**Kick-off: chair caster and base durability rig**

Furniture makers and test laboratories need a machine that rolls loaded five-star chair bases to and fro to test how casters and base wear, as BIFMA X5.1 asks. We expect to sell ten a year, to order. The works cost should stay under 15,000 US dollars, without the control cabinet.

**The test**
- Four bases at once, each carrying 122 kg. The 113 and 102 kg settings must also be possible.
- Stroke at least 762 mm, 10 full cycles a minute, day and night; 2 million cycles between overhauls.
- The base alone carries the load. It must be free to turn, rise and settle.
- The floor under the casters takes the customer's obstacle strips: 400 x 51 x 3.2 mm, two M5 holes 360 mm apart, three strips a base at 250 mm pitch.

**The specimens**
- Radius 320 mm to the caster stems, 50 mm wheels.
- Hub socket 50 mm at its mouth, taper 1 in 20, mouth 167 mm above the rolling surface.

**The site**
- Level indoor floor, 3.0 x 3.0 m, 2.1 m headroom. Loaded mass up to 1,300 kg.
- Single-phase 220 V, 16 A; drive motor 1 kW. The cabinet stands apart.
- The site supplies the fence. We supply an emergency stop on each side.

**People**
- One technician changes specimens and lifts no more than 25 kg by hand.
- If a base collapses, its load may drop 120 mm at most and must not strike moving machinery. The run must then end by itself.

**Our means**
We build test equipment: machining, sheet work, welding, printing and assembly in house. Foundries, moulders, extruders, forges, gear cutters, grinders, platers and painters are within a day's drive, as are the usual motion and lifting suppliers.

# The design

**1. What the casters ask of the drive**

A stroke may take 3 s. Over 800 mm at 0.4 m/s that leaves an acceleration of 0.4 m/s². Four loaded specimens of 125 kg and a carriage of about 45 kg need 545 x 0.4 = 0.22 kN. Rolling drag, taken as 5 %, adds 0.25 kN.

The strips matter more. A 25 mm wheel radius climbing 3.2 mm needs 0.56 of its load. One caster carries 125 x 9.81 / 5 = 245 N, so it needs 138 N. If two casters of every base climb together, that is 1.1 kN. The design case is therefore 1.6 kN.

**2. Four bases in a 3 m square**

A base with swinging casters sweeps a radius of about 375 mm. Four abreast take 3.0 m before there is any frame, so that layout loses. I set them two by two around a central axis, 780 mm apart along the stroke and 620 mm to each side. That leaves 30 mm between sweeps and 25 mm beside the 440 mm bed. With the stroke and overrun, the deck becomes 2,200 x 2,520 mm.

**3. A thin deck on many members**

The deck is 5 mm stainless sheet on ten slotted aluminium members, at most 305 mm apart. One caster on a strip of sheet 265 mm wide bends it 245 x 305³ / (48 x 193,000 x 2,760) = 0.27 mm. A 12 mm sheet on the same members would add 307 kg and break the mass limit. The seam between the two panels lies under the bed, where no caster crosses it.

**4. Pushing from the middle**

- A crank for this stroke sweeps an 800 mm circle, and only about 490 mm is free between the bases.
- A toothed belt could pull hard enough, but its pretension loads both pulley shafts all the time and it needs retensioning.
- A 25 x 50 mm rolled ball screw fits along the centreline and keeps the thrust between its nut and one bearing pair.

| Item | Needed | Available |
|---|---|---|
| Motor torque | 3.6 N m, and 0.2 to speed up its rotor | 4.8 N m |
| Thrust | 1.6 kN | 4.8 x 4 x 0.97 x 0.9 x 2π / 0.05 = 2.1 kN |
| Speed | 400 mm/s | 2,000 / 4 x 50 / 60 = about 415 mm/s |
| Coupling at twice rated thrust | 37 N m | 60 N m |

The reducer, ratio 4, is rated at 200 N m. Two 7204 angular contact bearings hold the motor end of the screw; a 6204 floats at the tail. Two million cycles are 64 million turns. If the screw always pulled 2.1 kN, its nut would need a rating of 2.1 x ∛64 = 8.4 kN, so I order to that.

Two 10 mm pins carry the thrust from table to spine. At the 4.2 kN peak each sees 2,100 / 78.5 = 27 MPa in shear. Bending across the 40.5 mm between table and bridge governs: 2,100 x 40.5 / 4 / 98 = 217 MPa. The pins' steel has to be chosen for that before release.

**5. A jammed caster twists the carriage**

Peak thrust on one station gives 4.2 x 0.62 = 2.6 kN m of yaw. Two arms 780 mm apart turn that into 3.3 kN each, shared by four ball bushings. They run on two supported 30 mm round shafts, 360 mm apart. The cost aim decides for these over wide profile rails, since the outer guides carry none of the test weights. Only the screw module has size 20 profile rails.

The arms are slotted profile, 40 x 120 mm, laid flat to be stiff along the stroke.

**6. Towing without carrying**

Each arm has a milled holder at both ends, with a 51 mm bronze bush. A 50 mm spindle turns and slides in it, and the base may rise 78 mm before its hub touches.

A taper turned on the spindle itself would hold in the hub, and lifting the load would lift the base too. So the taper is a separate sleeve that stays in the hub, with the spindle standing loosely in it. Raised 98 mm, the load is clear and the base rolls out.

**7. Weights a person can lift**

Five discs of 21.25 kg, one of 10.2 kg and 5.7 kg of spindle and fittings make 122 kg. A 1.1 kg spacer in place of the small disc gives 113 kg, in place of a large one 102 kg.

At 200 large discs a year a sand-casting pattern pays, and the cost aim rules out turning them from plate. Only hub faces, bores, trim pockets and two clamping holes are cut.

**8. When a base gives way**

A polyurethane nose under the spindle meets the deck after 80 mm and should stop within 17 mm more. The tray under the discs starts 100 mm above the holder, which leaves 3 mm. But such a stop takes 122 x 9.81 x 97 / 17 = 6.8 kN on average, and by the sum in part 3 that bends the deck about 7.5 mm. The tray may then strike the moving holder, so it must sit higher or the deck be backed under the spindles' path.

The nose dragging on the deck raises the thrust by about 0.9 kN. The strips raise it by 1.1 kN, so a plain limit can't tell the two apart. The controller must compare each stroke with the last, or a switch must sense the drop; neither is in the model yet.

**9. Two hoists for four stacks**

At either end of the stroke one pair of stacks stands within 10 mm of the rig's middle. One portal there, with two hand chain hoists, serves all four. Its beam underside at 1,765 mm leaves room to lift a spindle out of its holder within the headroom.

The beam is 160 x 60 x 4 mm steel tube. With both trolleys together at mid-span, each at 2,450 N, the stress is 2,450 x 1,010 / 35,500 = 70 MPa. The beam is to be marked 250 kg a trolley (the model lacks the mark), but a marking stops no overload, so the hoists are rated 250 kg too; 500 kg ones could double the stress to 140 MPa. The trolleys slide on acetal pads; they are pushed without load, so wheels aren't worth their cost.

**10. Overrun and wiring**

One hydraulic buffer at each end starts 35 mm past the stroke. A runaway brings 0.5 x 545 x 0.415² = 47 J, plus 0.5 x 0.00093 x 209² = 20 J in the motor's rotor and 4,200 x 0.025 = 105 J from the drive, 172 J in all. The buffer takes 200 J.

Motor and switches stand still, so no cable chain is needed. Their three cables run along the floor to keyed sockets on the right post. A fourth socket there serves the two emergency stops, which are wired in series through the portal.

**Making**

- Frame, beams, spine and arms: slotted 6063 profile, sawn, then drilled or tapped in its cores. At ten rigs a year this beats a welded and machined bed on cost.
- Module body: sawn from an extruded channel, then ground on its underside, floor and rail seats.
- Housings, yokes, table, bridges and holders: milled 6061.
- Deck, end plates, tie plates, cover and connector panel: laser-cut, the last two also bent.
- Spindles, taper sleeves, trays, stack spacers and stack caps: turned C45, nickel-plated.
- Portal: sawn tube with welded plates and angles, painted.
- Bought: motor, reducer, coupling, screw, bearings, guides, buffers, switches, hoists and fasteners.

**Assembly and service**

1. Bolt the frame, with its slot nuts inside, and screw down the deck.
2. Set the bed on it; lay the round rails finger tight.
3. Fit the module body, profile rails and blocks.
4. Dress the screw on the bench with yokes, bearings and housings, then lower it onto its dowels.
5. Add reducer, motor and covers.
6. Build the carriage, run it end to end, and tighten the round rails behind it.
7. Fit holders, specimens and loads.
8. Raise the portal, hang the hoists and lay the cables.

For service the module cover slides out from under the table toward the far end.

**Check against the brief**

| Target | Verdict |
|---|---|
| Four bases; 122, 113, 102 kg | Met; discs are milled to weight |
| Stroke 762 mm | Met: 800 mm |
| 10 cycles a minute | Met by calculation: 0.8 / 0.4 + 0.4 / 0.4 = 3 s a stroke |
| 2 million cycles | To be tested; the life of guides and bushes over 3,200 km is still to be calculated |
| Free to turn, rise and settle | Met: endless turn, 78 mm rise, 80 mm to settle |
| Obstacle strips | Met: tapped holes for three a base |
| Specimen fit | Met: sleeve matches the socket |
| 3.0 x 3.0 m, 2.1 m high | Met: about 2.51 x 2.68 m with buttons and cables, 1.87 m high |
| 1,300 kg | Not shown: estimated under 1,200 kg; parts to be summed and the rig weighed |
| 220 V, 16 A, 1 kW | Met: 4.8 x 209 = 1.0 kW; with 0.5 for losses and power factor together, 9 A |
| Stop on each side | Met |
| Hand lift 25 kg | Met: 21.25 kg |
| Drop 120 mm, no strike | Open: 80 mm to the deck, the nose's 17 mm (an estimate) and the deck's 7.5 mm make 105 mm, but the tray strikes at 100; to be changed, then tested |
| Run ends after a collapse | Open: detection to be worked out (part 8), then tested |
| 15,000 dollars | Not costed; quotes and shop hours must be added up before release; profile, round shafts, cast discs and sliding trolleys serve it |

**Trade-offs I accept, and a further change due before release**

- Four parallel guides depend on careful alignment at assembly.
- The buffers stand 250 mm off centre, so an overrun twists the carriage: 7.7 kN x 0.25 = 1.9 kN m, less than a jammed caster's 2.6.
- The hoist chains must be stowed over the beam before each run. A hook forgotten in a stack's eye could drag 122 kg out of its holder, and nothing prevents that yet: this need is missed. An interlock that keeps the drive off until the chains are stowed must be added before release. Where each hook parks, what senses it there and how that is wired to the safety relay have to be worked out; the model lacks the interlock.
- The frame has no levelling feet and relies on the level floor.

design.py (build123d, millimetres) builds the pieces and their assembly, and ends with product, the parts list, where each made piece names the folder of its shop programs. Its other words: bodies: what moves as one, the first standing still; joins: how the copies of a body hold; joints: a tree, each at 0 in the pose drawn; stops: copies that meet at the end of a range; couples: gears, screws, belts and cables; cables: drawn only; order: each copy with the way it comes from, and how far; show: about six seconds of the product at work; beside: lies by the product; carries: the load of its use; yearly: how many are made in a year; spec: the ratings, loads, sizes and flows of such a product; drives: what moves each axis; tools: tool points with their payload; unit: two parts of one bought reducer or screw; tolerances: datums, sizes and fits that matter, by piece. Part 1 of 4:

FILE: design.py
"""Four-station chair caster and base durability rig: one servo ball screw axis, two cross arms, a portal with two hoists."""

from collections import defaultdict
from functools import cache
from math import cos, radians, sin, sqrt
from typing import NamedTuple

from build123d import *


UP, DOWN = (0, 0, 1), (0, 0, -1)
RIGHT, LEFT = (1, 0, 0), (-1, 0, 0)
BACK, FRONT = (0, 1, 0), (0, -1, 0)
BOTH = (-1, 1)
STANDING = (Align.CENTER, Align.CENTER, Align.MIN)

# ---------------------------------------------------------------- sizes

# Metric screws
PITCH = {4: 0.7, 5: 0.8, 6: 1.0, 8: 1.25, 10: 1.5, 12: 1.75, 16: 2.0}
TAP_DRILL = {4: 3.3, 5: 4.2, 6: 5.0, 8: 6.8, 10: 8.5, 12: 10.2, 16: 14.0}
CLEARANCE = {4: 4.5, 5: 5.5, 6: 6.6, 8: 9.0, 10: 11.0, 12: 12.5}
COUNTERBORE = {5: 9.5, 6: 11.0, 8: 14.0, 10: 17.0}
CAP_HEAD = {4: (7, 3), 5: (8.5, 4), 6: (10, 5), 8: (13, 6), 10: (16, 8)}  # ISO 4762: head, key
BUTTON_HEAD = {4: (7.6, 2.5), 5: (9.5, 3), 8: (14, 5)}  # ISO 7380: head, key
SUNK_HEAD = {6: (13.44, 4)}  # ISO 10642: head, key
STOP_NUT, EARTH_NUT = (16, 8.4), (10, 5.2)  # ISO 4032 M10 and M6
LUG_T, TOOTHED_T = 1, 0.6  # ring terminal, and DIN 6798 washer
THIN_NUT = {12: (18, 6), 16: (24, 8), 20: (30, 10)}  # ISO 4035: across flats, height
SINK_D = 13.5
LEAD_IN = 0.5

# Slotted profile, 40 series, slot 8
CELL, PROFILE_R, PROFILE_WALL, CORE_D = 40, 3, 2.5, 6.8
SLOT_W, SLOT_LIP, SLOT_ROOM, SLOT_KNEE, SLOT_DEPTH = 8.2, 4.3, 20, 7, 12.25
SLOT_NUT_L, SLOT_NUT_W, SLOT_NUT_T, SLOT_NUT_NECK, SLOT_NUT_SUNK = 16, 19, 6, 7.8, 1
CONNECTOR_L, CONNECTOR_T = 30, 4  # it spreads a frame screw's 16 kN over the slot's lips at 50 MPa

# Deck
DECK_W, DECK_L, DECK_T = 2200, 2520, 5
FRAME_H = 2 * CELL
DECK_Z = FRAME_H + DECK_T
SIDE_X = (DECK_W - CELL) / 2
CROSS_L = DECK_W - 2 * CELL
CROSS_PITCH = 305
CROSS_YS = [CELL / 2 + k * CROSS_PITCH for k in range(5)]
ACCESS_D, ACCESS_DEPTH = 14, 31  # a screw's head passes through to the inner slot
DECK_SEAM = 2  # it lies under the bed, clear of the casters
DECK_SCREW_X = 60
EDGE_SCREW_YS = (190, 1085)
OBSTACLE_YS, OBSTACLE_L, OBSTACLE_HOLES = (150, 400, 650), 400, 360  # BIFMA X5.1: three strips of 51 x 3.2 a station, from its centreline to alternate sides

# Bed
BED_W, SLEEPER_W, SLEEPER_H, SLEEPER_NOTCH, SLEEPER_PLAY = 440, 80, 40, 20, 0.6
SLEEPER_YS = (-800, 0, 800)
SLEEPER_SCREW_X, SLEEPER_GRIP, DECK_GRIP = 100, 20, 15
NUT_GRIP = 10  # what an M8 x 20 clamps to a slot nut
BEAM_X = BED_W / 2 - CELL
BEAM_Z = DECK_Z + SLEEPER_H + 1.5 * CELL
BED_Z = BEAM_Z + 1.5 * CELL
MID_BEAM_Z = DECK_Z + SLEEPER_H - SLEEPER_NOTCH + CELL
MODULE_Z = MID_BEAM_Z + CELL
END_PLATE_T, END_PLATE_H, PLATE_R = 10, 240, 3

# Supported round rail SBR30 and its block SBR30UU
SHAFT_D, SHAFT_H, ROUND_RAIL_L = 30, 37, 2480
RAIL_FOOT_W, RAIL_FOOT_T, RAIL_WEB, RAIL_NECK = 60, 7, 26, 10
RAIL_SCREW_PITCH = 460  # drilled to order
BUSHING_W, BUSHING_H, BUSHING_TOP, BUSHING_HOLES, BUSHING_D, BUSHING_GAP, BUSHING_THREAD = 70, 50, 33, 50, 45, 15, 18
SHAFT_Z = BED_Z + SHAFT_H

# Carriage
STROKE = 800  # BIFMA X5.1 asks for 762 at least
TABLE_Y = -STROKE / 2
ARM_SPACING, ARM_L, ARM_W = 780, 1120, 3 * CELL
ARM_YS = [TABLE_Y + s * ARM_SPACING / 2 for s in BOTH]
SPINE_L = ARM_SPACING - ARM_W
ARM_PLATE_L, ARM_PLATE_T, CLEAT_PITCH = 200, 15, 125
ARM_PLATE_Z = SHAFT_Z + BUSHING_TOP
ARM_Z = ARM_PLATE_Z + ARM_PLATE_T
ARM_TOP = ARM_Z + CELL
HEAD_SUNK = 9  # counterbore of an M8 cap screw
CLEAT_FOOT, CLEAT_H, CLEAT_T, CLEAT_L, CLEAT_HOLE = 40, 30, 5, 70, 25
BUSHING_Y = ARM_W / 2 + CLEAT_HOLE - BUSHING_HOLES / 2
TIE_L, TIE_T = 240, 6
TABLE_W, TABLE_L, TABLE_T = 200, 320, 20
TABLE_SCREW_X, TABLE_SCREW_PITCH = 86, 48
BRIDGE_W, BRIDGE_L, BRIDGE_Y, BRIDGE_SCREW_X, BRIDGE_SCREW_PITCH = 156, 55, 130, 69, 32
DRIVE_PIN_D, DRIVE_PIN_L, DRIVE_PIN_DEPTH = 10, 60, 14  # through bridge and spine into the table: the two carry the thrust
HOLDER_BACK, HOLDER_BOSS, HOLDER_BLEND = 35, 66, 5.5
BUSH_D, BUSH_BORE, BUSH_FLANGE_D, BUSH_FLANGE_T, BUSH_PRESS = 57, 51, 60, 4, 0.09
BUSH_RECESS = BUSH_FLANGE_D + 0.5  # the flange lies flush

# Ball screw module
AXIS_Z = 255
MODULE_FROM, MODULE_TO = -995, 810
MODULE_W, MODULE_H, MODULE_WALL = 148, 87, 5
FLUTE_W, FLUTE_DEPTH, FLUTE_ZS = 6, 1.5, (29, 65)  # along both sides
MODULE_FLOOR, MODULE_GROOVE = 15, 40
RAIL_SEAT, RAIL_SEAT_W, RELIEF = 12, 22, 0.8  # sunk in the floor; each rail lies against its seat's inner shoulder
FLOOR_Z, GUIDE_Z = MODULE_Z + MODULE_FLOOR, MODULE_Z + RAIL_SEAT
COVER_W, COVER_H, COVER_T, COVER_FROM = 136, 26, 2, -887
COVER_SCREW_X, COVER_SCREW_YS = 20, (-879, 790)
# Profile rail HGR20 and its block HGH20CA
GUIDE_X, GUIDE_L, GUIDE_W, GUIDE_H, GUIDE_PITCH, GUIDE_SUNK = 45, 1360, 20, 17.5, 60, 8.5
GUIDE_WAIST, GUIDE_WAIST_Z = 14, (5, 8, 10.5, 13.5)
BLOCK_W, BLOCK_L, BLOCK_STEEL_L, BLOCK_TOP, BLOCK_GAP, BLOCK_HOLES, BLOCK_THREAD = 44, 77.5, 50.5, 30, 4.6, (32, 36), 6
# Yoke
YOKE_Y, YOKE_L, YOKE_W, YOKE_BELLY_W, YOKE_BELLY, YOKE_GRIP = 122, 70, 134, 44, 7, 15
YOKE_Z = GUIDE_Z + BLOCK_TOP
YOKE_DATUM_X = BLOCK_W / 2 - GUIDE_X  # the left block lies against this side of the belly
WING_GAP, YOKE_SADDLE_W, YOKE_SADDLE_Z = 144, 80, 286
NECK_T, NECK_PLAY = 5, 1  # the necks pass a slot of 8 between wall and cover, which keeps fingers out (ISO 13857)
WING_Z = MODULE_Z + MODULE_H + NECK_PLAY
SHIM_T, SPINE_PLAY = 1, 0.5  # the shims are picked to level the spine with the arms; it hangs in the bridges
TABLE_TOP = ARM_Z - SPINE_PLAY
TABLE_Z = TABLE_TOP - TABLE_T
WING_TOP = TABLE_Z - SHIM_T
BRIDGE_H = SPINE_PLAY + CELL + TIE_T
# Rolled ball screw 25 x 50, its ends machined to order
SCREW_D, SCREW_LEAD, JOURNAL_D, STUB_D = 25, 50, 20, 17
SCREW_FROM, THREAD_FROM, SPACER_FROM, BEARING_FROM, SCREW_TO = -952, -920, -905, -900, 826
SCREW_FLATS, SCREW_FLATS_L, SCREW_FLATS_Y = 22, 16, -842  # a spanner holds the screw here against its lock nuts
BALL_NUT_SEAT = 45.5  # the nut centres itself on the screw before it is tightened
BALL_NUT_D, BALL_NUT_L, BALL_FLANGE_D, BALL_FLANGE_T, BALL_FLANGE_W, BALL_PCD = 45, 84, 69, 12, 48, 57
BEARING_D, BEARING_W, BEARING_INNER_D, BEARING_RACE_D = 47, 14, 28.6, 39
SHOULDER_Y = BEARING_FROM + 2 * BEARING_W
LOCK_NUT_D, LOCK_NUT_T, SPACER_D, SPACER_T = 32, 11, 28, BEARING_FROM - SPACER_FROM
COUPLING_D, HUB_L, JAW_L, SPIDER_BORE = 55, 30, 18, 27
KEYS = {25: (8, 7, 4), 17: (5, 5, 3)}  # DIN 6885 A by shaft: width, height, depth in the shaft
KEY_L = 25
# Drive housing and tail block
HOUSING_W, HOUSING_L, HOUSING_TOP, TAIL_L = 126, 125, 304, 40
WINDOW, WINDOW_R, WINDOW_Y, WINDOW_DEPTH = 50, 7, 48, 34
HOUSING_SCREW_YS = (20, 100)
COUPLING_ROOM, THROAT_D, THROAT_L, SPIGOT_D, SPIGOT_L, FIT_PLAY = 66, 40, 6, 70, 3, 0.05
TIE_SCREWS, TIE_GRIP = (107, 60), 85
DOWEL_D, DOWEL_L, DOWEL_X, DOWEL_Y = 6, 22, 27, 60
DOWEL_DEPTH, DOWEL_SLOT = 8, (8, 6.02)  # one dowel stands in a hole, the other in a slot
CAP_D, CAP_T, CAP_PCD, CAP_BORE, CAP_GAP, TAIL_FLOAT = 72, 8, 60, 33, 0.7, 1.2
TAIL_CAP_H, TAIL_CAP_FLOOR = 22, 3  # it covers the turning lock nut
GUARD_W, GUARD_T, GUARD_Y, GUARD_SCREW_X = 82, 2, 43, 33  # a clear lid on the window
KEY_HOLE = 6  # under the lid, over the set screw that the window doesn't reach
SEAT_DEPTH = MODULE_FROM + HOUSING_L - BEARING_FROM
ROOM_DEPTH = HOUSING_L - SEAT_DEPTH - THROAT_L
CAP_NOSE = SEAT_DEPTH - 2 * BEARING_W + CAP_GAP
TAIL_SEAT_DEPTH = CAP_NOSE + BEARING_W + 2 * TAIL_FLOAT
TAIL_BEARING_Y = MODULE_TO - TAIL_SEAT_DEPTH + TAIL_FLOAT
TAIL_Y = MODULE_TO - TAIL_L / 2
MOTOR_PLATE_W, MOTOR_PLATE_H, MOTOR_PLATE_T, MOTOR_PLATE_CORNER = 130, 120, 30, 6
MOTOR_PLATE_BORE, MOTOR_PLATE_GRIP = 58, 15
# Planetary reducer, frame 120
REDUCER_Y = MODULE_FROM - MOTOR_PLATE_T
REDUCER_D, REDUCER_NOSE_L, RING_GEAR_L, ADAPTER_NECK, ADAPTER_L = 115, 55, 38, 15, 50
REDUCER_RATIO, REDUCER_PILOT, REDUCER_PILOT_L, REDUCER_PCD, REDUCER_SHAFT, SHAFT_L = 4, 80, 4, 100, 25, 55
RING_GEAR_D, CARRIER_JOURNAL, SUN_HUB = 90, 40, 44
# Servo motor, 130 flange
MOTOR_Y = REDUCER_Y - REDUCER_NOSE_L - RING_GEAR_L - ADAPTER_NECK - ADAPTER_L
MOTOR_W, MOTOR_CORNER, MOTOR_FLANGE_T, MOTOR_L, MOTOR_FLUTE, ENCODER_W, ENCODER_L = 130, 10, 12, 130, 26, 104, 30
MOTOR_PILOT, MOTOR_PILOT_L, MOTOR_PCD, MOTOR_SHAFT, ROTOR_D, ROTOR_L = 110, 6, 145, 22, 66, 60
POWER_PLUG, ENCODER_PLUG = (85, 30, 108), (143, 22, 84)  # behind the flange, diameter, height over the axis
PLUG_REACH = 40

# Buffers and switches
BUFFER_X, BUFFER_Y, BUFFER_Z = -250, 1045, ARM_PLATE_Z + ARM_PLATE_T / 2
BUFFER_D, BUFFER_PITCH, BUFFER_L, BUFFER_KNOB, BUFFER_STROKE, BUFFER_ROD, BUFFER_HEAD = 36, 1.5, 130, 18, 25, 10, 18
BUFFER_NUT_D, BUFFER_NUT_T = 45, 8
OVERRUN = 35
BRACKET_W, BRACKET_T, BRACKET_H, BRACKET_OVER = 60, 20, 190, 30
CHOCK_L, CHOCK_H, CHOCK_T, CHOCK_PITCH, CHOCK_GRIP = 200, 80, 40, 64, 20  # it backs the bracket against a runaway, 7.7 kN
CHOCK_Z, CHOCK_Y = BED_Z - CHOCK_H / 2, BUFFER_Y + (BRACKET_T + CHOCK_L) / 2
BRACKET_SCREW_PITCH = 25
SWITCH_X, SWITCH_YS, SWITCH_D, SWITCH_L, SWITCH_TIP_Z = -116, (-572, -500, 328), 12, 50, 265
SWITCH_BRACKET_L = 60
FLAG_FOOT, FLAG_H, FLAG_T, FLAG_GAP, FLAG_SCREW_Z = 30, 30, 3, 2.5, 285
DISTRIBUTOR, DISTRIBUTOR_Y, DISTRIBUTOR_HOLES = (90, 32, 20), -1080, 70

# Stations
STATION_X = 620
SPINDLE_D, SPINDLE_FOOT_Z, POST_D, TAPER = 50, 200, 30, 1 / 20  # the 50 mm taper of a chair's gas spring
TAPER_BORE, TAPER_PROUD, PILOT_PLAY = 42, 6, 0.2  # the taper is a sleeve that stays in the hub; the spindle stands loose in it
# If a base gives way, the spindle's nose meets the deck after 80 mm and stops within 17 more; the tray is 100 above the holder.
NOSE_D, NOSE_TIP, NOSE_L, NOSE_STUD = 40, 28, 35, 16
TRAY_D, TRAY_T, TRAY_Z, TRAY_BORE = 85, 5, 470, 30.2
DISC_COUNT, DISC_D, DISC_T, DISC_RIM, DISC_R = 5, 380, 34, 32, 14
TOP_DISC_D, TOP_DISC_T, TOP_DISC_RIM, TOP_DISC_R = 300, 30, 24, 12
DISC_WEB, TOP_DISC_WEB, DISC_HUB, DISC_BORE, DISC_BLEND, DISC_RAMP, DRAFT = 25, 21, 80, 31, 4, 3, 3
HUB_PROUD = 1  # the discs bear on their faced hubs only
# A station loads its base with 122 kg; with 113 if the spacer takes the top disc's place, with 102 if it takes a large disc's.
DISC_KG, TOP_DISC_KG = 21.25, 10.2
DISC_TRIM, TOP_DISC_TRIM = (4, 200, 60, 9), (2, 172, 60, 6)  # pockets underneath, milled to weight: count, circle, diameter, mean depth
GRIP_L, GRIP_W, GRIP_X = 110, 36, 86
STACK_TOP = TRAY_Z + TRAY_T + DISC_COUNT * DISC_T + TOP_DISC_T
STACK_CAP_D, STACK_CAP_T, STACK_TAKE_UP, SPINDLE_THREAD = 60, 5, 4, 26
EYE_BOLT = {12: (54, 30, 30, 26, 30), 16: (63, 35, 35, 30.5, 27)}  # DIN 580: outside, inside, collar, centre height, shank (the M12 has the long one)
SPARE_X, SPARE_Y, SPARE_PITCH = 1160, 460, 90  # where the stack spacers lie when the stacks are full
# side, arm, then the angles of the first leg, the top disc's grips and the eye
STATIONS = {"near left": (-1, 0, 63, 35, 40), "near right": (1, 0, 53, -10, 25), "far left": (-1, 1, 42, 100, 35), "far right": (1, 1, 32, -30, 85)}

# Specimens
BASE_R, HUB_D, HUB_FOOT, HUB_Z, HUB_TOP, HUB_R = 320, 90, 62, 195, 252, 5
LEG_ROWS = [(20, 229, 0, 28, 34), (120, 228, 2, 30, 28), (210, 224, 6, 36, 26), (270, 211, 22, 38, 24), (306, 185, 52, 36, 24), (320, 150, 90, 28, 26)]  # out, up, dip, wide, thick
WHEEL_D, WHEEL_W, CASTER_W, CASTER_TRAIL, CASTER_H, CASTER_AXLE, CASTER_BOSS, HOOD_T = 50, 16, 54, 20, 65, 8, 20, 3
STEM_D, STEM_L, STEM_COLLAR, STEM_COLLAR_T, STEM_PIVOT, STEM_PIVOT_L = 11, 22, 16, 2, 8, 24  # the 11 x 22 caster stem

# Portal
TUBE_W, TUBE_H, TUBE_R, PORTAL_H = 160, 60, 8, 1825
TUBE_WALL = 4
FOOT_L, FOOT_T, FOOT_SCREWS = 280, 10, 240
POST_INNER = DECK_W / 2 + FOOT_T
POST_X, POST_OUTER = POST_INNER + TUBE_H / 2, POST_INNER + TUBE_H
POST_L = PORTAL_H - TUBE_H
ANGLE_FOOT, ANGLE_H, ANGLE_T, ANGLE_L, ANGLE_SCREW_Y, ANGLE_SCREW_DROPS = 80, 130, 8, 140, 40, (35, 105)
NUT_PLATE_W, NUT_PLATE_H, NUT_PLATE_DROP = 120, 120, 10
STOP_X = 800
TUBE_CAP_T, TUBE_CAP_L = 3, 14
TROLLEY_L, TROLLEY_W, TROLLEY_T, PILLARS, TROLLEY_GAP = 200, 212, 12, (170, 182), 3
# A tube to EN 10219 may be 1.3 wider and 1.9 higher than its size: the lower pad is picked, and the sleeves are turned, for 0.5 of play on the painted beam.
LOWER_PAD_T = 2.5
EYE_BOSS_D, EYE_BOSS_H, EYE_SPIGOT, EYE_LOCK_Z = 36, 15, 25, 5.5  # the eye bolt's whole collar bears on the boss
PILLAR_D, SLEEVE_D, SLEEVE_BORE, SLEEVE_PLAY = 14, 21, 14.5, 0.4
PAD_T, PILLAR_THREAD = 5, 16
PILLAR_L = PAD_T + TUBE_H + TROLLEY_GAP
PILLAR_Z = POST_L - TROLLEY_GAP
SLEEVE_L = PILLAR_L - PAD_T - LOWER_PAD_T - SLEEVE_PLAY

# Hand chain hoists
HOIST_D, HOIST_GAP, HOIST_PLATE_T, GEAR_COVER_L, WHEEL_COVER_L, HOIST_DROP = 140, 36, 4, 44, 52, 115
SHEAVE_R, HAND_WHEEL_R, HAND_WHEEL_Y, HOIST_SHAFT = 24, 52, -44, 16
HOOK_R, HOOK_WIRE, HOOK_SWEEP, HOOK_SHANK, HOOK_BLOCK_D, HOOK_BLOCK_L = 25, 16, 250, 60, 32, 36
LATCH_W, LATCH_T = 9, 2.5
LOAD_CHAIN, HAND_CHAIN = (6, 18, 20), (4, 24, 16)  # wire, pitch, width
CHAIN_STANDOFF, HOOK_LIFT, HOOK_TURN = 12.5, 1200, 15
# trolley's x, then the hoist's turn, its tilts in the eye's and the hook's plane, and the way its chains leave
HOISTS = {"left": (-670, -37, -17, 25, 200), "right": (605, 26, 0, -38, -5)}
HOOKS = {"left": (-1055, 1, 1530), "right": (970, -1, 1575)}  # x, side of the beam, height

# Connector panel on the right post and a stop button on each
PANEL_Z, PANEL_W, PANEL_H, PANEL_REACH, PANEL_T = 520, 150, 60, 70, 2
PANEL_SCREWS, PANEL_SCREW_DROP, SOCKET_OUT = 110, 40, 42
SOCKETS = {"power": (-54, 20), "encoder": (-17, 16), "switches": (17, 16), "stop": (54, 20)}  # y, thread in the panel
SHELLS = {"power": (23, 6, 0), "encoder": (17, 8, 90), "switches": (12, 5, 180), "stop": (22.2, 4, 270)}  # diameter, poles, angle of the key: no plug fits another's socket
SOCKET_L, SOCKET_TAIL, SOCKET_PLAY = 22, 18, 0.5
STOP_BOX, STOP_BOX_H, STOP_BOX_Y, STOP_BOX_Z, STOP_BOX_HOLES, STOP_LUG_T, BUTTON_D = 72, 55, 20, 1150, 88, 4, 40
GROMMET_D, GROMMET_BORE, GROMMET_RIM, GROMMET_RIM_T = 12, 8, 15, 1.5  # where the lead between the stop buttons passes the portal's walls

# Cables and their clips
CABLE_D, LEAD_D, BUNDLE_D = {"power": 12, "encoder": 8, "switches": 6, "stop": 6}, 4, 9
CLIP_W, CLIP_T, CLIP_HOLE, CLIP_RUN = 12, 1, 7, 25
POST_CLIPS = {name: (y, 290) for name, (y, _) in SOCKETS.items()} | {"stop": (50, 850)}  # y, z
BUNDLE_CLIP_Y, LEAD_CLIP_YS = -800, (100, -300)
STUD_L, STUD_FLANGE, STUD_FLANGE_T = 12, 7.5, 0.8

# ---------------------------------------------------------------- holes


class Holes(NamedTuple):
    """Like holes: their mouths, the way in, and the drill's size and depth."""

    at: list
    along: tuple
    d: float
    depth: float
    through: bool = True
    tap: int = 0
    thread: float = 0
    sink: float = 0
    flat: bool = False
    ream: bool = False


def clear(m, at, along, depth, sink=0):
    return Holes(at, along, CLEARANCE[m], depth, sink=sink)


def tapped(m, at, along, thread, through=False):
    return Holes(at, along, TAP_DRILL[m], thread if through else thread + 3 * PITCH[m], through, m, thread)


def counterbored(m, at, along, depth):
    return Holes(at, along, COUNTERBORE[m], depth, through=False, flat=True)


def corners(a, b):
    return [(i * a / 2, j * b / 2) for i in BOTH for j in BOTH]


def polar(r, angle):
    return r * cos(radians(angle)), r * sin(radians(angle))


def bolt_circle(d, angles=(45, 135, 225, 315)):
    return [polar(d / 2, a) for a in angles]


def row(count, pitch):
    return [(k - (count - 1) / 2) * pitch for k in range(count)]


def tapped_cores(cores, length):
    return [tapped(8, [(x, y, s * length / 2) for x, y in cores], (0, 0, -s), 24) for s in BOTH]


DECK_SCREWS = [(x, s * y) for s in BOTH for x, ys in ((SIDE_X, [*CROSS_YS, *EDGE_SCREW_YS]), (DECK_SCREW_X, CROSS_YS)) for y in ys]
OBSTACLE_SCREWS = [(STATION_X + side * OBSTACLE_L / 2 + x, s * y) for s in BOTH for y, side in zip(OBSTACLE_YS, (1, -1, 1)) for x in row(2, OBSTACLE_HOLES)]
SLEEPER_SCREWS = [(s * SLEEPER_SCREW_X, s * CELL / 2) for s in BOTH]
BEAM_SLOT_XS = [s * BEAM_X + x for s in BOTH for x in row(2, CELL)]
END_CORE_SCREWS = [*((x, BEAM_Z + s * CELL) for x in BEAM_SLOT_XS for s in BOTH), *((s * CELL, MID_BEAM_Z - CELL / 2) for s in BOTH)]
END_SLOT_SCREWS = [(x, CELL + z) for x in (*BEAM_SLOT_XS, -CELL, CELL) for z in row(2, CELL)]
RAIL_SCREWS = [(x, y) for x in row(2, CELL) for y in row(6, RAIL_SCREW_PITCH)]
GUIDE_SCREW_YS = row(GUIDE_L // GUIDE_PITCH + 1, GUIDE_PITCH)
MODULE_SCREW_YS = row(5, 350)
HOUSING_SCREWS = [(s * CELL, MODULE_FROM + y) for s in BOTH for y in HOUSING_SCREW_YS]
TAIL_SCREWS = [(s * CELL, TAIL_Y) for s in BOTH]
DOWELS = [(s * DOWEL_X, y) for s in BOTH for y in (MODULE_FROM + DOWEL_Y, TAIL_Y)]
YOKE_SCREWS = [(s * GUIDE_X + x, y) for s in BOTH for x, y in corners(*BLOCK_HOLES)]
BALL_NUT_SCREWS = bolt_circle(BALL_PCD, (60, 120, 240, 300))
WING_SCREWS = corners(2 * TABLE_SCREW_X, TABLE_SCREW_PITCH)
TABLE_SCREWS = [(x, s * YOKE_Y + y) for s in BOTH for x, y in WING_SCREWS]
BRIDGE_SCREWS = corners(2 * BRIDGE_SCREW_X, BRIDGE_SCREW_PITCH)
BRIDGE_SLOT_SCREWS = corners(2 * CELL, BRIDGE_SCREW_PITCH)
TIE_PLATE_SCREWS = [(s * CELL, y) for s in BOTH for y in row(6, CELL)]
HIDDEN_BUSHING_SCREWS = corners(BUSHING_HOLES, 2 * BUSHING_Y - BUSHING_HOLES)
CLEAT_SCREWS = corners(BUSHING_HOLES, 2 * BUSHING_Y + BUSHING_HOLES)
BRACKET_SCREWS = [(-(BED_W + CHOCK_T) / 2, CHOCK_Z + z) for z in (-BRACKET_SCREW_PITCH, 0)]
CHOCK_SCREWS = [(y, z) for y in row(3, CHOCK_PITCH) for z in row(2, CELL)]
ANGLE_SCREWS = [(s * ANGLE_SCREW_Y, drop) for s in BOTH for drop in ANGLE_SCREW_DROPS]
PANEL_FIXINGS = [(y, PANEL_Z - PANEL_SCREW_DROP) for y in row(2, PANEL_SCREWS)]
GUARD_SCREWS = [(s * GUARD_SCREW_X, WINDOW_Y) for s in BOTH]
STOP_FIXINGS = [(STOP_BOX_Y + y, STOP_BOX_Z) for y in row(2, STOP_BOX_HOLES)]
EARTH_POST, EARTH_FRAME = (50, 140), (200, 1.5 * CELL)  # y, z
CLIP_FIXINGS = [(y + CABLE_D[name] / 2 + CLIP_HOLE, z) for name, (y, z) in POST_CLIPS.items()]
BLOCK_OVER, BLOCK_UNDER = HOUSING_TOP - AXIS_Z, FLOOR_Z - AXIS_Z


def block_holes(screw_ys, dowel_y, cover_y):
    """What holds a bearing block on the module's floor, and the cover on the block."""
    tops = [(s * CELL, y, BLOCK_OVER) for s in BOTH for y in screw_ys]
    return [clear(8, tops, DOWN, BLOCK_OVER), counterbored(8, tops, DOWN, HEAD_SUNK),
            clear(8, [(x, y, BLOCK_UNDER) for x, y, _ in tops], UP, -BLOCK_UNDER),
            Holes([(-DOWEL_X, dowel_y, BLOCK_UNDER)], UP, DOWEL_D, DOWEL_DEPTH, through=False, ream=True),
            tapped(5, [(s * COVER_SCREW_X, cover_y, BLOCK_OVER) for s in BOTH], DOWN, 10)]


def sunk(m, at, along, depth, head):
    return [clear(m, at, along, depth), counterbored(m, at, along, head)]


def post_holes(s, fixings):
    """A post's +x is its outer face; s is its side of the deck."""
    return [clear(8, [(-TUBE_H / 2, y, POST_L / 2 - drop) for y, drop in ANGLE_SCREWS], RIGHT, TUBE_WALL),
            tapped(4, [(TUBE_H / 2, s * y, z - POST_L / 2) for y, z in fixings], LEFT, TUBE_WALL, True),
            Holes([(TUBE_H / 2, s * STOP_BOX_Y, STOP_BOX_Z - POST_L / 2)], LEFT, GROMMET_D, TUBE_WALL)]


HOLES = {
    "frame_side": [Holes([(CELL / 2, y, s * z) for y in row(2, CELL) for s in BOTH for z in CROSS_YS], LEFT, ACCESS_D, ACCESS_DEPTH, through=False)],
    "cross_member": tapped_cores([(0, y) for y in row(2, CELL)], CROSS_L),
    "deck_panel": [clear(6, [(x, y, DECK_T) for x, y in DECK_SCREWS], DOWN, DECK_T, SINK_D),
                   tapped(5, [(x, y + at, DECK_T) for at in SLEEPER_YS for x, y in SLEEPER_SCREWS if x > 0], DOWN, DECK_T, True),
                   tapped(5, [(x, y, DECK_T) for x, y in OBSTACLE_SCREWS], DOWN, DECK_T, True)],
    "sleeper": [*sunk(5, [(x, y, SLEEPER_H) for x, y in SLEEPER_SCREWS], DOWN, SLEEPER_H, SLEEPER_H - DECK_GRIP),
                *sunk(8, [(x, 0, 0) for x in BEAM_SLOT_XS], UP, SLEEPER_H, SLEEPER_H - SLEEPER_GRIP),
                *sunk(8, [(s * CELL, 0, 0) for s in BOTH], UP, SLEEPER_H - SLEEPER_NOTCH, SLEEPER_H - SLEEPER_NOTCH - NUT_GRIP)],
    "bed_beam": tapped_cores(corners(CELL, 2 * CELL), DECK_L),
    "end_plate": [clear(8, [(x, y, END_PLATE_T) for x, y in END_CORE_SCREWS + END_SLOT_SCREWS], DOWN, END_PLATE_T)],
    "module_body": [clear(8, [(0, y, NUT_GRIP) for y in MODULE_SCREW_YS], DOWN, NUT_GRIP),
                    clear(8, [(x, y, RAIL_SEAT) for x, y in HOUSING_SCREWS + TAIL_SCREWS], DOWN, RAIL_SEAT),
                    tapped(5, [(s * GUIDE_X, y, RAIL_SEAT) for s in BOTH for y in GUIDE_SCREW_YS], DOWN, RAIL_SEAT, True),
                    Holes([(x, y, MODULE_FLOOR) for x, y in DOWELS], DOWN, DOWEL_D, MODULE_FLOOR, ream=True)],
    "module_cover": [clear(5, [(s * COVER_SCREW_X, y, COVER_T) for s in BOTH for y in COVER_SCREW_YS], DOWN, COVER_T)],
    "drive_housing": [*block_holes(HOUSING_SCREW_YS, DOWEL_Y, COVER_SCREW_YS[0] - MODULE_FROM),
                      clear(8, [(x, 0, z) for x, z in corners(*TIE_SCREWS)], BACK, TIE_GRIP),
                      counterbored(8, [(x, HOUSING_L, z) for x, z in corners(*TIE_SCREWS)], FRONT, HOUSING_L - TIE_GRIP),
                      tapped(5, [(x, HOUSING_L, z) for x, z in bolt_circle(CAP_PCD)], FRONT, 14),
                      tapped(5, [(x, y, BLOCK_OVER) for x, y in GUARD_SCREWS], DOWN, 10),
                      Holes([(0, SHAFT_L - MOTOR_PLATE_T - HUB_L / 2, BLOCK_OVER)], DOWN, KEY_HOLE, BLOCK_OVER - COUPLING_D / 2)],
    "coupling_guard": [clear(5, [(x, y, GUARD_T) for x, y in GUARD_SCREWS], DOWN, GUARD_T)],
    "tail_block": [*block_holes([0], 0, COVER_SCREW_YS[1] - TAIL_Y), tapped(5, [(x, TAIL_L / 2, z) for x, z in bolt_circle(CAP_PCD)], FRONT, 14)],
    "motor_plate": [*sunk(10, [(x, y, MOTOR_PLATE_T) for x, y in bolt_circle(REDUCER_PCD)], DOWN, MOTOR_PLATE_T, MOTOR_PLATE_T - MOTOR_PLATE_GRIP),
                    tapped(8, [(x, y, MOTOR_PLATE_T) for x, y in corners(*TIE_SCREWS)], DOWN, 18)],
    "bearing_cap": [clear(5, [(x, y, CAP_T) for x, y in bolt_circle(CAP_PCD)], DOWN, CAP_T)],
    "yoke": [counterbored(5, [(x, y, YOKE_SADDLE_Z - AXIS_Z) for x, y in YOKE_SCREWS], DOWN, YOKE_SADDLE_Z - YOKE_Z - YOKE_GRIP),
             clear(5, [(x, y, YOKE_Z - AXIS_Z) for x, y in YOKE_SCREWS], UP, YOKE_GRIP),
             tapped(8, [(x, y, WING_TOP - AXIS_Z) for x, y in WING_SCREWS], DOWN, 18),
             tapped(6, [(x, YOKE_L / 2, z) for x, z in BALL_NUT_SCREWS], FRONT, 15),
             tapped(5, [(-TABLE_W / 2, y, FLAG_SCREW_Z - AXIS_Z) for y in row(2, CELL / 2)], RIGHT, 10)],
    "table_shim": [clear(8, [(0, y, SHIM_T) for y in row(2, TABLE_SCREW_PITCH)], DOWN, SHIM_T)],
    "table": [clear(8, [(x, y, TABLE_T) for x, y in TABLE_SCREWS], DOWN, TABLE_T),
              tapped(8, [(x, s * BRIDGE_Y + y, TABLE_T) for s in BOTH for x, y in BRIDGE_SCREWS], DOWN, TABLE_T, True),
              tapped(8, [(s * TABLE_SCREW_X, y, TABLE_T) for s in BOTH for y in row(3, TABLE_SCREW_PITCH)], DOWN, TABLE_T, True),
              Holes([(0, s * BRIDGE_Y, TABLE_T) for s in BOTH], DOWN, DRIVE_PIN_D, DRIVE_PIN_DEPTH, through=False, ream=True)],
    "spine": [Holes([(0, CELL / 2, s * BRIDGE_Y) for s in BOTH], FRONT, DRIVE_PIN_D, CELL, ream=True)],
    "bridge": [clear(8, [(x, y, BRIDGE_H) for x, y in BRIDGE_SCREWS], DOWN, BRIDGE_H),
               Holes([(0, 0, BRIDGE_H)], DOWN, DRIVE_PIN_D, TIE_T + 2, through=False, ream=True),
               clear(6, [(x, y, BRIDGE_H) for x, y in BRIDGE_SLOT_SCREWS], DOWN, TIE_T, SINK_D)],
    "arm": tapped_cores([(s * CELL, 0) for s in BOTH], ARM_L),
    "tie_plate": [clear(6, [(x, y, TIE_T) for x, y in TIE_PLATE_SCREWS], DOWN, TIE_T, SINK_D)],
    "arm_plate": [*sunk(8, [(x, y, ARM_PLATE_T) for x, y in HIDDEN_BUSHING_SCREWS], DOWN, ARM_PLATE_T, HEAD_SUNK),
                  clear(8, [(x, y, ARM_PLATE_T) for x, y in CLEAT_SCREWS], DOWN, ARM_PLATE_T),
                  tapped(8, [(x + CLEAT_PITCH, y, ARM_PLATE_T) for x, y in CLEAT_SCREWS], DOWN, ARM_PLATE_T, True)],
    "cleat": [clear(8, [(CLEAT_HOLE, CLEAT_T, z) for z in row(2, BUSHING_HOLES)], FRONT, CLEAT_T),
              clear(8, [(CLEAT_T, CELL / 2, z) for z in row(2, BUSHING_HOLES)], LEFT, CLEAT_T)],
    "holder": [clear(8, [(ARM_L / 2 - STATION_X, s * CELL, CELL / 2) for s in BOTH], RIGHT, HOLDER_BACK)],
    "buffer_bracket": [clear(10, [(x - BUFFER_X, z - BUFFER_Z, BRACKET_T) for x, z in BRACKET_SCREWS], DOWN, BRACKET_T)],
    "buffer_chock": [*sunk(8, [(y, z, CHOCK_T) for y, z in CHOCK_SCREWS], DOWN, CHOCK_T, CHOCK_T - CHOCK_GRIP),
                     *(tapped(10, [(s * CHOCK_L / 2, z - CHOCK_Z, CHOCK_T / 2) for _, z in BRACKET_SCREWS], (-s, 0, 0), 18) for s in BOTH)],
    "switch_bracket": [clear(12, [(SWITCH_X + BEAM_X - CELL, CLEAT_T, 0)], FRONT, CLEAT_T),
                       clear(8, [(CLEAT_T, CELL / 2, z) for z in row(2, CELL)], LEFT, CLEAT_T)],
    "flag": [clear(5, [(FLAG_T, FLAG_SCREW_Z - SWITCH_TIP_Z - FLAG_GAP, z) for z in row(2, CELL / 2)], LEFT, FLAG_T)],
    "spindle": [tapped(12, [(0, 0, STACK_TOP - STACK_TAKE_UP - SPINDLE_FOOT_Z)], DOWN, SPINDLE_THREAD), tapped(10, [(0, 0, 0)], UP, NOSE_STUD + 3)],
    "weight_disc": [clear(6, [(0, y, (DISC_T + DISC_WEB) / 2) for y in row(2, DISC_TRIM[1])], DOWN, DISC_WEB)],  # they hold it on the mill's table
    "left_post": post_holes(-1, STOP_FIXINGS),
    "right_post": post_holes(1, [*PANEL_FIXINGS, *STOP_FIXINGS, *CLIP_FIXINGS]),
    "top_beam": [clear(10, [(-TUBE_H / 2, 0, s * STOP_X) for s in BOTH], RIGHT, TUBE_WALL),
                 Holes([(-TUBE_H / 2, 0, s * POST_X) for s in BOTH], RIGHT, GROMMET_D, TUBE_WALL)],
    "head_angle": [clear(8, [(ANGLE_T, drop, y) for y, drop in ANGLE_SCREWS], LEFT, ANGLE_T)],
    "nut_plate": [tapped(8, [(y, NUT_PLATE_DROP + NUT_PLATE_H / 2 - drop, FOOT_T) for y, drop in ANGLE_SCREWS], DOWN, FOOT_T, True)],
    "foot_plate": [clear(8, [(x, y, FOOT_T) for x, y in corners(FOOT_SCREWS, CELL)], DOWN, FOOT_T)],
    "trolley_top_plate": [clear(8, [(x, y, TROLLEY_T) for x, y in corners(*PILLARS)], DOWN, TROLLEY_T)],
    "slide_pad": [Holes([(x, y, PAD_T) for x, y in corners(*PILLARS)], DOWN, PILLAR_D, PAD_T)],
    "pillar": [tapped(8, [(0, 0, PILLAR_L)], DOWN, PILLAR_THREAD), tapped(8, [(0, 0, 0)], UP, PILLAR_THREAD)],
    "eye_boss": [tapped(16, [(0, 0, 0)], UP, EYE_BOSS_H + TROLLEY_T, True), tapped(5, [(EYE_BOSS_D / 2, 0, EYE_LOCK_Z)], LEFT, (EYE_BOSS_D - TAP_DRILL[16]) / 2, True)],
}
HOLES["lower_pad"] = [Holes([(x, y, LOWER_PAD_T) for x, y in spots], DOWN, d, LOWER_PAD_T) for spots, d in ((corners(*PILLARS), SLEEVE_BORE), ([(0, 0)], EYE_SPIGOT))]
HOLES["trolley_eye_plate"] = [*HOLES["trolley_top_plate"], Holes([(0, 0, TROLLEY_T)], DOWN, EYE_SPIGOT, TROLLEY_T)]

# ---------------------------------------------------------------- features


def drill(tables):
    """Cuts holes into the piece that is being built."""
    for h in tables:
        with Locations(*[Plane(p, z_dir=h.along) for p in h.at]):
            if h.depth > h.thread:
                Cylinder(h.d / 2, h.depth, align=STANDING, mode=Mode.SUBTRACT)
            if h.tap:
                Cylinder(h.tap / 2, h.thread, align=STANDING, mode=Mode.SUBTRACT)
            if h.sink:
                Cone(h.sink / 2, h.d / 2, (h.sink - h.d) / 2, align=STANDING, mode=Mode.SUBTRACT)


def bore(at, along, d, depth, lead_in=LEAD_IN):
    """Cuts a round seat with a chamfered mouth."""
    with Locations(Plane(at, z_dir=along)):
        Cylinder(d / 2, depth, align=STANDING, mode=Mode.SUBTRACT)
        if lead_in:
            Cone(d / 2 + lead_in, d / 2, lead_in, align=STANDING, mode=Mode.SUBTRACT)


def barrel(d, z0, z1, mode=Mode.ADD):
    """Adds or cuts a cylinder on the z axis."""
    with Locations((0, 0, min(z0, z1))):
        Cylinder(d / 2, abs(z1 - z0), align=STANDING, mode=mode)


def outline(points, plane=Plane.XY):
    with BuildSketch(plane) as sketch:
        with BuildLine():
            Polyline(*points, close=True)
        make_face()
    return sketch.sketch


def turned(points, mode=Mode.ADD):
    """Revolves an outline of (diameter, z) about the z axis."""
    revolve(outline([(d / 2, z) for d, z in points], Plane.XZ), Axis.Z, mode=mode)


def mirrored(half):
    """An outline that is symmetric about its upright axis, from its right half."""
    return [*half, *((-x, y) for x, y in reversed(half))]


def octagon(w, h, corner):
    return mirrored([(w / 2 - corner, -h / 2), (w / 2, corner - h / 2), (w / 2, h / 2 - corner), (w / 2 - corner, h / 2)])


def hexagon(flats, z):
    return outline(bolt_circle(flats * 2 / sqrt(3), range(0, 360, 60)), Plane.XY.offset(z))


def rounded(w, h, r=PLATE_R, at=(0, 0), plane=Plane.XY):
    with BuildSketch(plane) as sketch:
        with Locations(at):
            RectangleRounded(w, h, r)
    return sketch.sketch


@cache
def profile_section(across, high):
    """A slotted profile of so many 40 mm cells."""
    w, h = across * CELL, high * CELL
    floor, core = SLOT_ROOM / 2 + SLOT_KNEE - SLOT_DEPTH, CELL / 2 - SLOT_DEPTH
    slot = mirrored([(floor, -SLOT_DEPTH), (SLOT_ROOM / 2, -SLOT_KNEE), (SLOT_ROOM / 2, -SLOT_LIP), (SLOT_W / 2, -SLOT_LIP), (SLOT_W / 2, 0)])
    wide, knee = SLOT_ROOM / 2 + PROFILE_WALL, SLOT_KNEE + 1
    jacket = mirrored([(core, SLOT_DEPTH - CELL), (core, core - wide - knee), (wide, -knee), (wide, 0)])
    mouths = [Rot(0, 0, turn) * Pos(x, reach / 2) for turn, count, reach in ((0, across, h), (90, high, w), (180, across, h), (270, high, w)) for x in row(count, CELL)]
    with BuildSketch() as section:
        RectangleRounded(w, h, PROFILE_R)
        Rectangle(w - 2 * PROFILE_WALL, h - 2 * PROFILE_WALL, mode=Mode.SUBTRACT)
        with Locations(*mouths):
            Polygon(*jacket, align=None)
            Polygon(*slot, align=None, mode=Mode.SUBTRACT)
        with GridLocations(CELL, CELL, across, high):
            Circle(CORE_D / 2, mode=Mode.SUBTRACT)
    return section.sketch


def angle_section(foot, high, wall):
    return outline([(0, 0), (foot, 0), (foot, wall), (wall, wall), (wall, high), (0, high)])


def tube_section():
    with BuildSketch() as section:
        RectangleRounded(TUBE_H, TUBE_W, TUBE_R)
        RectangleRounded(TUBE_H - 2 * TUBE_WALL, TUBE_W - 2 * TUBE_WALL, TUBE_R - TUBE_WALL, mode=Mode.SUBTRACT)
    return section.sketch


# ---------------------------------------------------------------- deck and bed


def make_frame_side():
    with BuildPart() as side:
        extrude(profile_section(1, 2), DECK_L / 2, both=True)
        drill(HOLES["frame_side"])
    return side.part


def make_cross_member():
    with BuildPart() as member:
        extrude(profile_section(1, 2), CROSS_L / 2, both=True)
        drill(HOLES["cross_member"])
    return member.part


def make_deck_panel():
    wide = (DECK_W - DECK_SEAM) / 2
    with BuildPart() as panel:
        extrude(rounded(wide, DECK_L, at=((DECK_W - wide) / 2, 0)), DECK_T)
        drill(HOLES["deck_panel"])
    return panel.part


def make_sleeper():
    with BuildPart() as sleeper:
        extrude(rounded(BED_W, SLEEPER_W), SLEEPER_H)
        with Locations((0, 0, SLEEPER_H - SLEEPER_NOTCH)):  # seat of the middle beam
            Box(3 * CELL + SLEEPER_PLAY, SLEEPER_W, SLEEPER_NOTCH, align=STANDING, mode=Mode.SUBTRACT)
        drill(HOLES["sleeper"])
    return sleeper.part


def make_bed_beam():
    with BuildPart() as beam:
        extrude(profile_section(2, 3), DECK_L / 2, both=True)
        drill(HOLES["bed_beam"])
    return beam.part


def make_end_plate():
    foot, inner = BED_Z - END_PLATE_H, BEAM_X - CELL
    with BuildPart() as plate:
        with BuildSketch() as face:
            Polygon(*mirrored([(BED_W / 2, foot), (BED_W / 2, BED_Z), (inner, BED_Z), (inner, MODULE_Z)]), align=None)
            fillet(face.vertices(), PLATE_R)
        extrude(amount=END_PLATE_T)
        drill(HOLES["end_plate"])
    return plate.part


def make_buffer_bracket():
    with BuildPart() as bracket:
        extrude(rounded(BRACKET_W, BRACKET_H, at=(0, BRACKET_OVER - BRACKET_H / 2)), BRACKET_T)
        barrel(BUFFER_D, 0, BRACKET_T, Mode.SUBTRACT)  # M36 x 1.5
        drill(HOLES["buffer_bracket"])
    return bracket.part


def make_buffer_chock():
    """Tapped at both ends, so that one piece serves either end of the bed."""
    with BuildPart() as chock:
        extrude(rounded(CHOCK_L, CHOCK_H), CHOCK_T)
        drill(HOLES["buffer_chock"])
    return chock.part


def make_switch_bracket():
    with BuildPart() as bracket:
        extrude(angle_section(CLEAT_FOOT, CLEAT_H, CLEAT_T), SWITCH_BRACKET_L / 2, both=True)
        drill(HOLES["switch_bracket"])
    return bracket.part


# ---------------------------------------------------------------- ball screw module

YOKE_SECTION = mirrored([(w / 2, z - AXIS_Z) for w, z in (
    (YOKE_W, YOKE_Z), (YOKE_W, WING_Z), (TABLE_W, WING_Z), (TABLE_W, WING_TOP), (WING_GAP, WING_TOP),
    (WING_GAP, WING_Z + NECK_T), (YOKE_SADDLE_W, WING_Z + NECK_T), (YOKE_SADDLE_W, YOKE_SADDLE_Z))])


def module_section(stock=0.0):
    """stock: what the extrusion has more on the faces that are ground."""
    outer, inner, shoulder = MODULE_W / 2, MODULE_W / 2 - MODULE_WALL, GUIDE_X - GUIDE_W / 2
    floor, rail_seat = MODULE_FLOOR + stock, RAIL_SEAT + stock
    flutes = [(outer - deep, z + s * FLUTE_W / 2) for z in FLUTE_ZS for deep, s in ((0, -1), (FLUTE_DEPTH, -1), (FLUTE_DEPTH, 1), (0, 1))]
    relief = [(shoulder + RELIEF, rail_seat), *((shoulder + i * RELIEF, RAIL_SEAT + j * RELIEF) for i, j in ((1, -1), (-1, -1), (-1, 1))), (shoulder + stock, RAIL_SEAT + RELIEF)]
    return mirrored([(outer, -stock), *flutes, (outer, MODULE_H), (inner, MODULE_H), (inner, floor), (shoulder + RAIL_SEAT_W, floor),
                     (shoulder + RAIL_SEAT_W, rail_seat), *relief, (shoulder + stock, floor), (MODULE_GROOVE / 2, floor), (MODULE_GROOVE / 2, NUT_GRIP)])


def make_module_body():
    with BuildPart() as body:
        extrude(outline(module_section(), Plane.XZ.offset(-MODULE_FROM)), MODULE_TO - MODULE_FROM, dir=BACK)
        drill(HOLES["module_body"])
    return body.part


def make_module_cover():
    with BuildPart() as cover:
        with BuildSketch(Plane.XZ.offset(-COVER_FROM)):
            with Locations((0, COVER_T - COVER_H)):
                RectangleRounded(COVER_W, 2 * COVER_H, 2 * COVER_T)
                RectangleRounded(COVER_W - 2 * COVER_T, 2 * (COVER_H - COVER_T), COVER_T, mode=Mode.SUBTRACT)
                Rectangle(COVER_W, COVER_H, align=(Align.CENTER, Align.MAX), mode=Mode.SUBTRACT)
        extrude(amount=MODULE_TO - COVER_FROM, dir=BACK)
        drill(HOLES["module_cover"])
    return cover.part


def dowel_slot(y):
    with BuildSketch(Plane.XY.offset(BLOCK_UNDER)) as slot:
        with Locations((DOWEL_X, y)):
            SlotOverall(*DOWEL_SLOT)
    return slot.sketch


def make_drive_housing():
    with BuildPart() as housing:
        with Locations((0, HOUSING_L / 2, BLOCK_UNDER)):
            Box(HOUSING_W, HOUSING_L, HOUSING_TOP - FLOOR_Z, align=STANDING)
        bore((0, 0, 0), BACK, SPIGOT_D, SPIGOT_L + 1)
        bore((0, 0, 0), BACK, COUPLING_ROOM, ROOM_DEPTH, 0)
        bore((0, 0, 0), BACK, THROAT_D, HOUSING_L, 0)
        bore((0, HOUSING_L, 0), FRONT, BEARING_D, SEAT_DEPTH)  # H7 for two 7204
        extrude(rounded(WINDOW, WINDOW, WINDOW_R, (0, WINDOW_Y), Plane.XY.offset(BLOCK_OVER)), -WINDOW_DEPTH, mode=Mode.SUBTRACT)
        extrude(dowel_slot(DOWEL_Y), DOWEL_DEPTH, mode=Mode.SUBTRACT)
        drill(HOLES["drive_housing"])
    return housing.part


def make_tail_block():
    with BuildPart() as block:
        with Locations((0, 0, BLOCK_UNDER)):
            Box(HOUSING_W, TAIL_L, HOUSING_TOP - FLOOR_Z, align=STANDING)
        bore((0, TAIL_L / 2, 0), FRONT, BEARING_D, TAIL_SEAT_DEPTH)  # H7, the 6204 floats in it
        bore((0, TAIL_L / 2, 0), FRONT, THROAT_D, TAIL_L, 0)
        extrude(dowel_slot(0), DOWEL_DEPTH, mode=Mode.SUBTRACT)
        drill(HOLES["tail_block"])
    return block.part


def make_motor_plate():
    spigot, top = SPIGOT_D - FIT_PLAY, MOTOR_PLATE_T + SPIGOT_L
    with BuildPart() as plate:
        extrude(outline(octagon(MOTOR_PLATE_W, MOTOR_PLATE_H, MOTOR_PLATE_CORNER)), MOTOR_PLATE_T, dir=UP)
        turned([(0, MOTOR_PLATE_T), (spigot, MOTOR_PLATE_T), (spigot, top - LEAD_IN), (spigot - 2 * LEAD_IN, top), (0, top)])
        barrel(MOTOR_PLATE_BORE, 0, top, Mode.SUBTRACT)
        bore((0, 0, 0), UP, REDUCER_PILOT, REDUCER_PILOT_L + 1)
        drill(HOLES["motor_plate"])
    return plate.part


def make_bearing_cap():
    nose = BEARING_D - 2 * FIT_PLAY
    with BuildPart() as cap:
        turned([(BEARING_RACE_D, -CAP_NOSE), (nose - 2 * LEAD_IN, -CAP_NOSE), (nose, LEAD_IN - CAP_NOSE), (nose, 0), (CAP_D, 0),
                (CAP_D, CAP_T), (CAP_BORE, CAP_T), (CAP_BORE, 0), (BEARING_RACE_D, 0)])
        drill(HOLES["bearing_cap"])
    return cap.part


def make_tail_cap():
    nose, floor = BEARING_D - 2 * FIT_PLAY, TAIL_CAP_H - TAIL_CAP_FLOOR
    with BuildPart() as cap:
        turned([(BEARING_RACE_D, -CAP_NOSE), (nose - 2 * LEAD_IN, -CAP_NOSE), (nose, LEAD_IN - CAP_NOSE), (nose, 0), (CAP_D, 0), (CAP_D, CAP_T),
                (BEARING_D, CAP_T), (BEARING_D, TAIL_CAP_H - 1), (BEARING_D - 2, TAIL_CAP_H), (0, TAIL_CAP_H), (0, floor), (BEARING_RACE_D, floor)])
        drill(HOLES["bearing_cap"])
    return cap.part

def make_coupling_guard():
    with BuildPart() as guard:
        extrude(rounded(GUARD_W, GUARD_W, at=(0, GUARD_Y)), GUARD_T)
        drill(HOLES["coupling_guard"])
    return guard.part


def make_bearing_spacer():
    with BuildPart() as spacer:
        barrel(SPACER_D, 0, SPACER_T)
        Hole(JOURNAL_D / 2 + FIT_PLAY)
    return spacer.part


def make_yoke():
    with BuildPart() as yoke:
        extrude(outline(YOKE_SECTION, Plane.XZ), YOKE_L / 2, both=True)
        with Locations((YOKE_DATUM_X, 0, YOKE_Z - AXIS_Z)):
            Box(YOKE_BELLY_W, YOKE_L, YOKE_BELLY, align=(Align.MIN, Align.CENTER, Align.MAX))
        bore((0, YOKE_L / 2, 0), FRONT, BALL_NUT_SEAT, YOKE_L)
        drill(HOLES["yoke"])
    return yoke.part


def make_flag():
    with BuildPart() as flag:
        extrude(angle_section(FLAG_FOOT, FLAG_H, FLAG_T), YOKE_L / 2, both=True)
        drill(HOLES["flag"])
    return flag.part


# ---------------------------------------------------------------- carriage


def make_table_shim():
    with BuildPart() as shim:
        extrude(rounded((TABLE_W - WING_GAP) / 2, YOKE_L), SHIM_T)
        drill(HOLES["table_shim"])
    return shim.part


def make_table():
    with BuildPart() as table:
        extrude(rounded(TABLE_W, TABLE_L), TABLE_T)
        drill(HOLES["table"])
    return table.part


def make_spine():
    with BuildPart() as spine:
        extrude(profile_section(3, 1), SPINE_L / 2, both=True)
        drill(HOLES["spine"])
    return spine.part


def make_bridge():
    with BuildPart() as bridge:
        extrude(rounded(BRIDGE_W, BRIDGE_L), BRIDGE_H)
        Box(ARM_W + SLEEPER_PLAY, BRIDGE_L, BRIDGE_H - TIE_T, align=STANDING, mode=Mode.SUBTRACT)
        drill(HOLES["bridge"])
    return bridge.part


def make_arm():
    with BuildPart() as arm:
        extrude(profile_section(3, 1), ARM_L / 2, both=True)
        drill(HOLES["arm"])
    return arm.part


def make_tie_plate():
    with BuildPart() as plate:
        extrude(rounded(ARM_W, TIE_L), TIE_T)
        drill(HOLES["tie_plate"])
    return plate.part


def make_arm_plate():
    with BuildPart() as plate:
        extrude(rounded(CLEAT_PITCH + CLEAT_L, ARM_PLATE_L, at=(CLEAT_PITCH / 2, 0)), ARM_PLATE_T)
        drill(HOLES["arm_plate"])
    return plate.part


def make_cleat():
    with BuildPart() as cleat:
        extrude(angle_section(CLEAT_FOOT, CLEAT_H, CLEAT_T), CLEAT_L / 2, both=True)
        drill(HOLES["cleat"])
    return cleat.part


def holder_plan():
    with BuildSketch() as plan:
        with Locations((ARM_L / 2 - STATION_X + HOLDER_BACK / 2, 0)):
            RectangleRounded(HOLDER_BACK, ARM_W, PLATE_R)
        Circle(HOLDER_BOSS / 2)
        fillet([v for v in plan.vertices() if v.X < 0 and abs(v.Y) < HOLDER_BOSS / 2], HOLDER_BLEND)
    return plan.sketch


def make_holder():
    with BuildPart() as holder:
        extrude(holder_plan(), CELL)
        bore((0, 0, CELL), DOWN, BUSH_RECESS, BUSH_FLANGE_T, 0)
        bore((0, 0, CELL - BUSH_FLANGE_T), DOWN, BUSH_D, CELL)
        drill(HOLES["holder"])
    return holder.part


def make_bush():
    d, under = BUSH_D + BUSH_PRESS, -BUSH_FLANGE_T
    with BuildPart() as bush:
        turned([(BUSH_BORE, -CELL), (d - 2 * LEAD_IN, -CELL), (d, 3 * LEAD_IN - CELL), (d, under), (BUSH_FLANGE_D, under), (BUSH_FLANGE_D, 0),
                (BUSH_BORE + 4 * LEAD_IN, 0), (BUSH_BORE, -2 * LEAD_IN)])
    return bush.part


# ---------------------------------------------------------------- test loads

SPINDLE_L = STACK_TOP - STACK_TAKE_UP - SPINDLE_FOOT_Z
TAPER_L = HUB_TOP - SPINDLE_FOOT_Z
TAPER_TIP = SPINDLE_D - TAPER * (TAPER_L - 1)
PILOT_D, PILOT_L = TAPER_BORE - PILOT_PLAY, TAPER_L + TAPER_PROUD
SPINDLE_SHOULDER = TRAY_Z - SPINDLE_FOOT_Z
SPINDLE_FOOT = [(PILOT_D - 2, 0), (PILOT_D, 3), (PILOT_D, PILOT_L), (SPINDLE_D - 2 * LEAD_IN, PILOT_L), (SPINDLE_D, PILOT_L + 3 * LEAD_IN)]


def make_spindle():
    with BuildPart() as spindle:
        turned([(0, 0), *SPINDLE_FOOT, (SPINDLE_D, SPINDLE_SHOULDER), (POST_D, SPINDLE_SHOULDER), (POST_D, SPINDLE_L - 1), (POST_D - 2, SPINDLE_L), (0, SPINDLE_L)])
        drill(HOLES["spindle"])
    return spindle.part


def make_taper_sleeve():
    with BuildPart() as sleeve:
        turned([(0, 0), (TAPER_TIP - 2, 0), (TAPER_TIP, 1), (SPINDLE_D, TAPER_L), (SPINDLE_D, PILOT_L), (0, PILOT_L)])
        bore((0, 0, PILOT_L), DOWN, TAPER_BORE, PILOT_L, 2 * LEAD_IN)
    return sleeve.part


def make_tray():
    with BuildPart() as tray:
        barrel(TRAY_D, 0, TRAY_T)
        bore((0, 0, 0), UP, TRAY_BORE, TRAY_T, 2 * LEAD_IN)
    return tray.part


def disc_section(d, thick, rim, edge, web, stock, ramp=1, blend=0):
    """Half a section of a cast disc: hub, sunk web and a round rim, parted at half its thickness."""
    sink, lean, crown = (thick - web) / 2, thick / 2 * sin(radians(DRAFT)), thick - HUB_PROUD
    pad = [(DISC_HUB / 2 - stock / 2, thick + stock)] if stock else []
    upper = [(d / 2 - lean, crown), (d / 2 - rim, crown), (d / 2 - rim - ramp * sink, thick - sink), (DISC_HUB / 2 + ramp * sink, thick - sink),
             (DISC_HUB / 2, thick), *pad, (0, thick + stock)]
    with BuildSketch(Plane.XZ) as section:
        Polygon(*[(r, thick - z) for r, z in reversed(upper)], (d / 2, thick / 2), *upper, align=None)
        if blend:
            fillet([v for v in section.vertices() if DISC_HUB / 2 < v.X <= d / 2 - rim], blend)
        fillet(section.vertices().group_by(Axis.X)[-2], edge)
    return section.sketch


def bore_and_trim(thick, web, trim):
    count, circle, d, depth = trim
    barrel(DISC_BORE, 0, thick, Mode.SUBTRACT)
    with PolarLocations(circle / 2, count, 180 / count):
        Cylinder(d / 2, (thick - web) / 2 + depth, align=STANDING, mode=Mode.SUBTRACT)
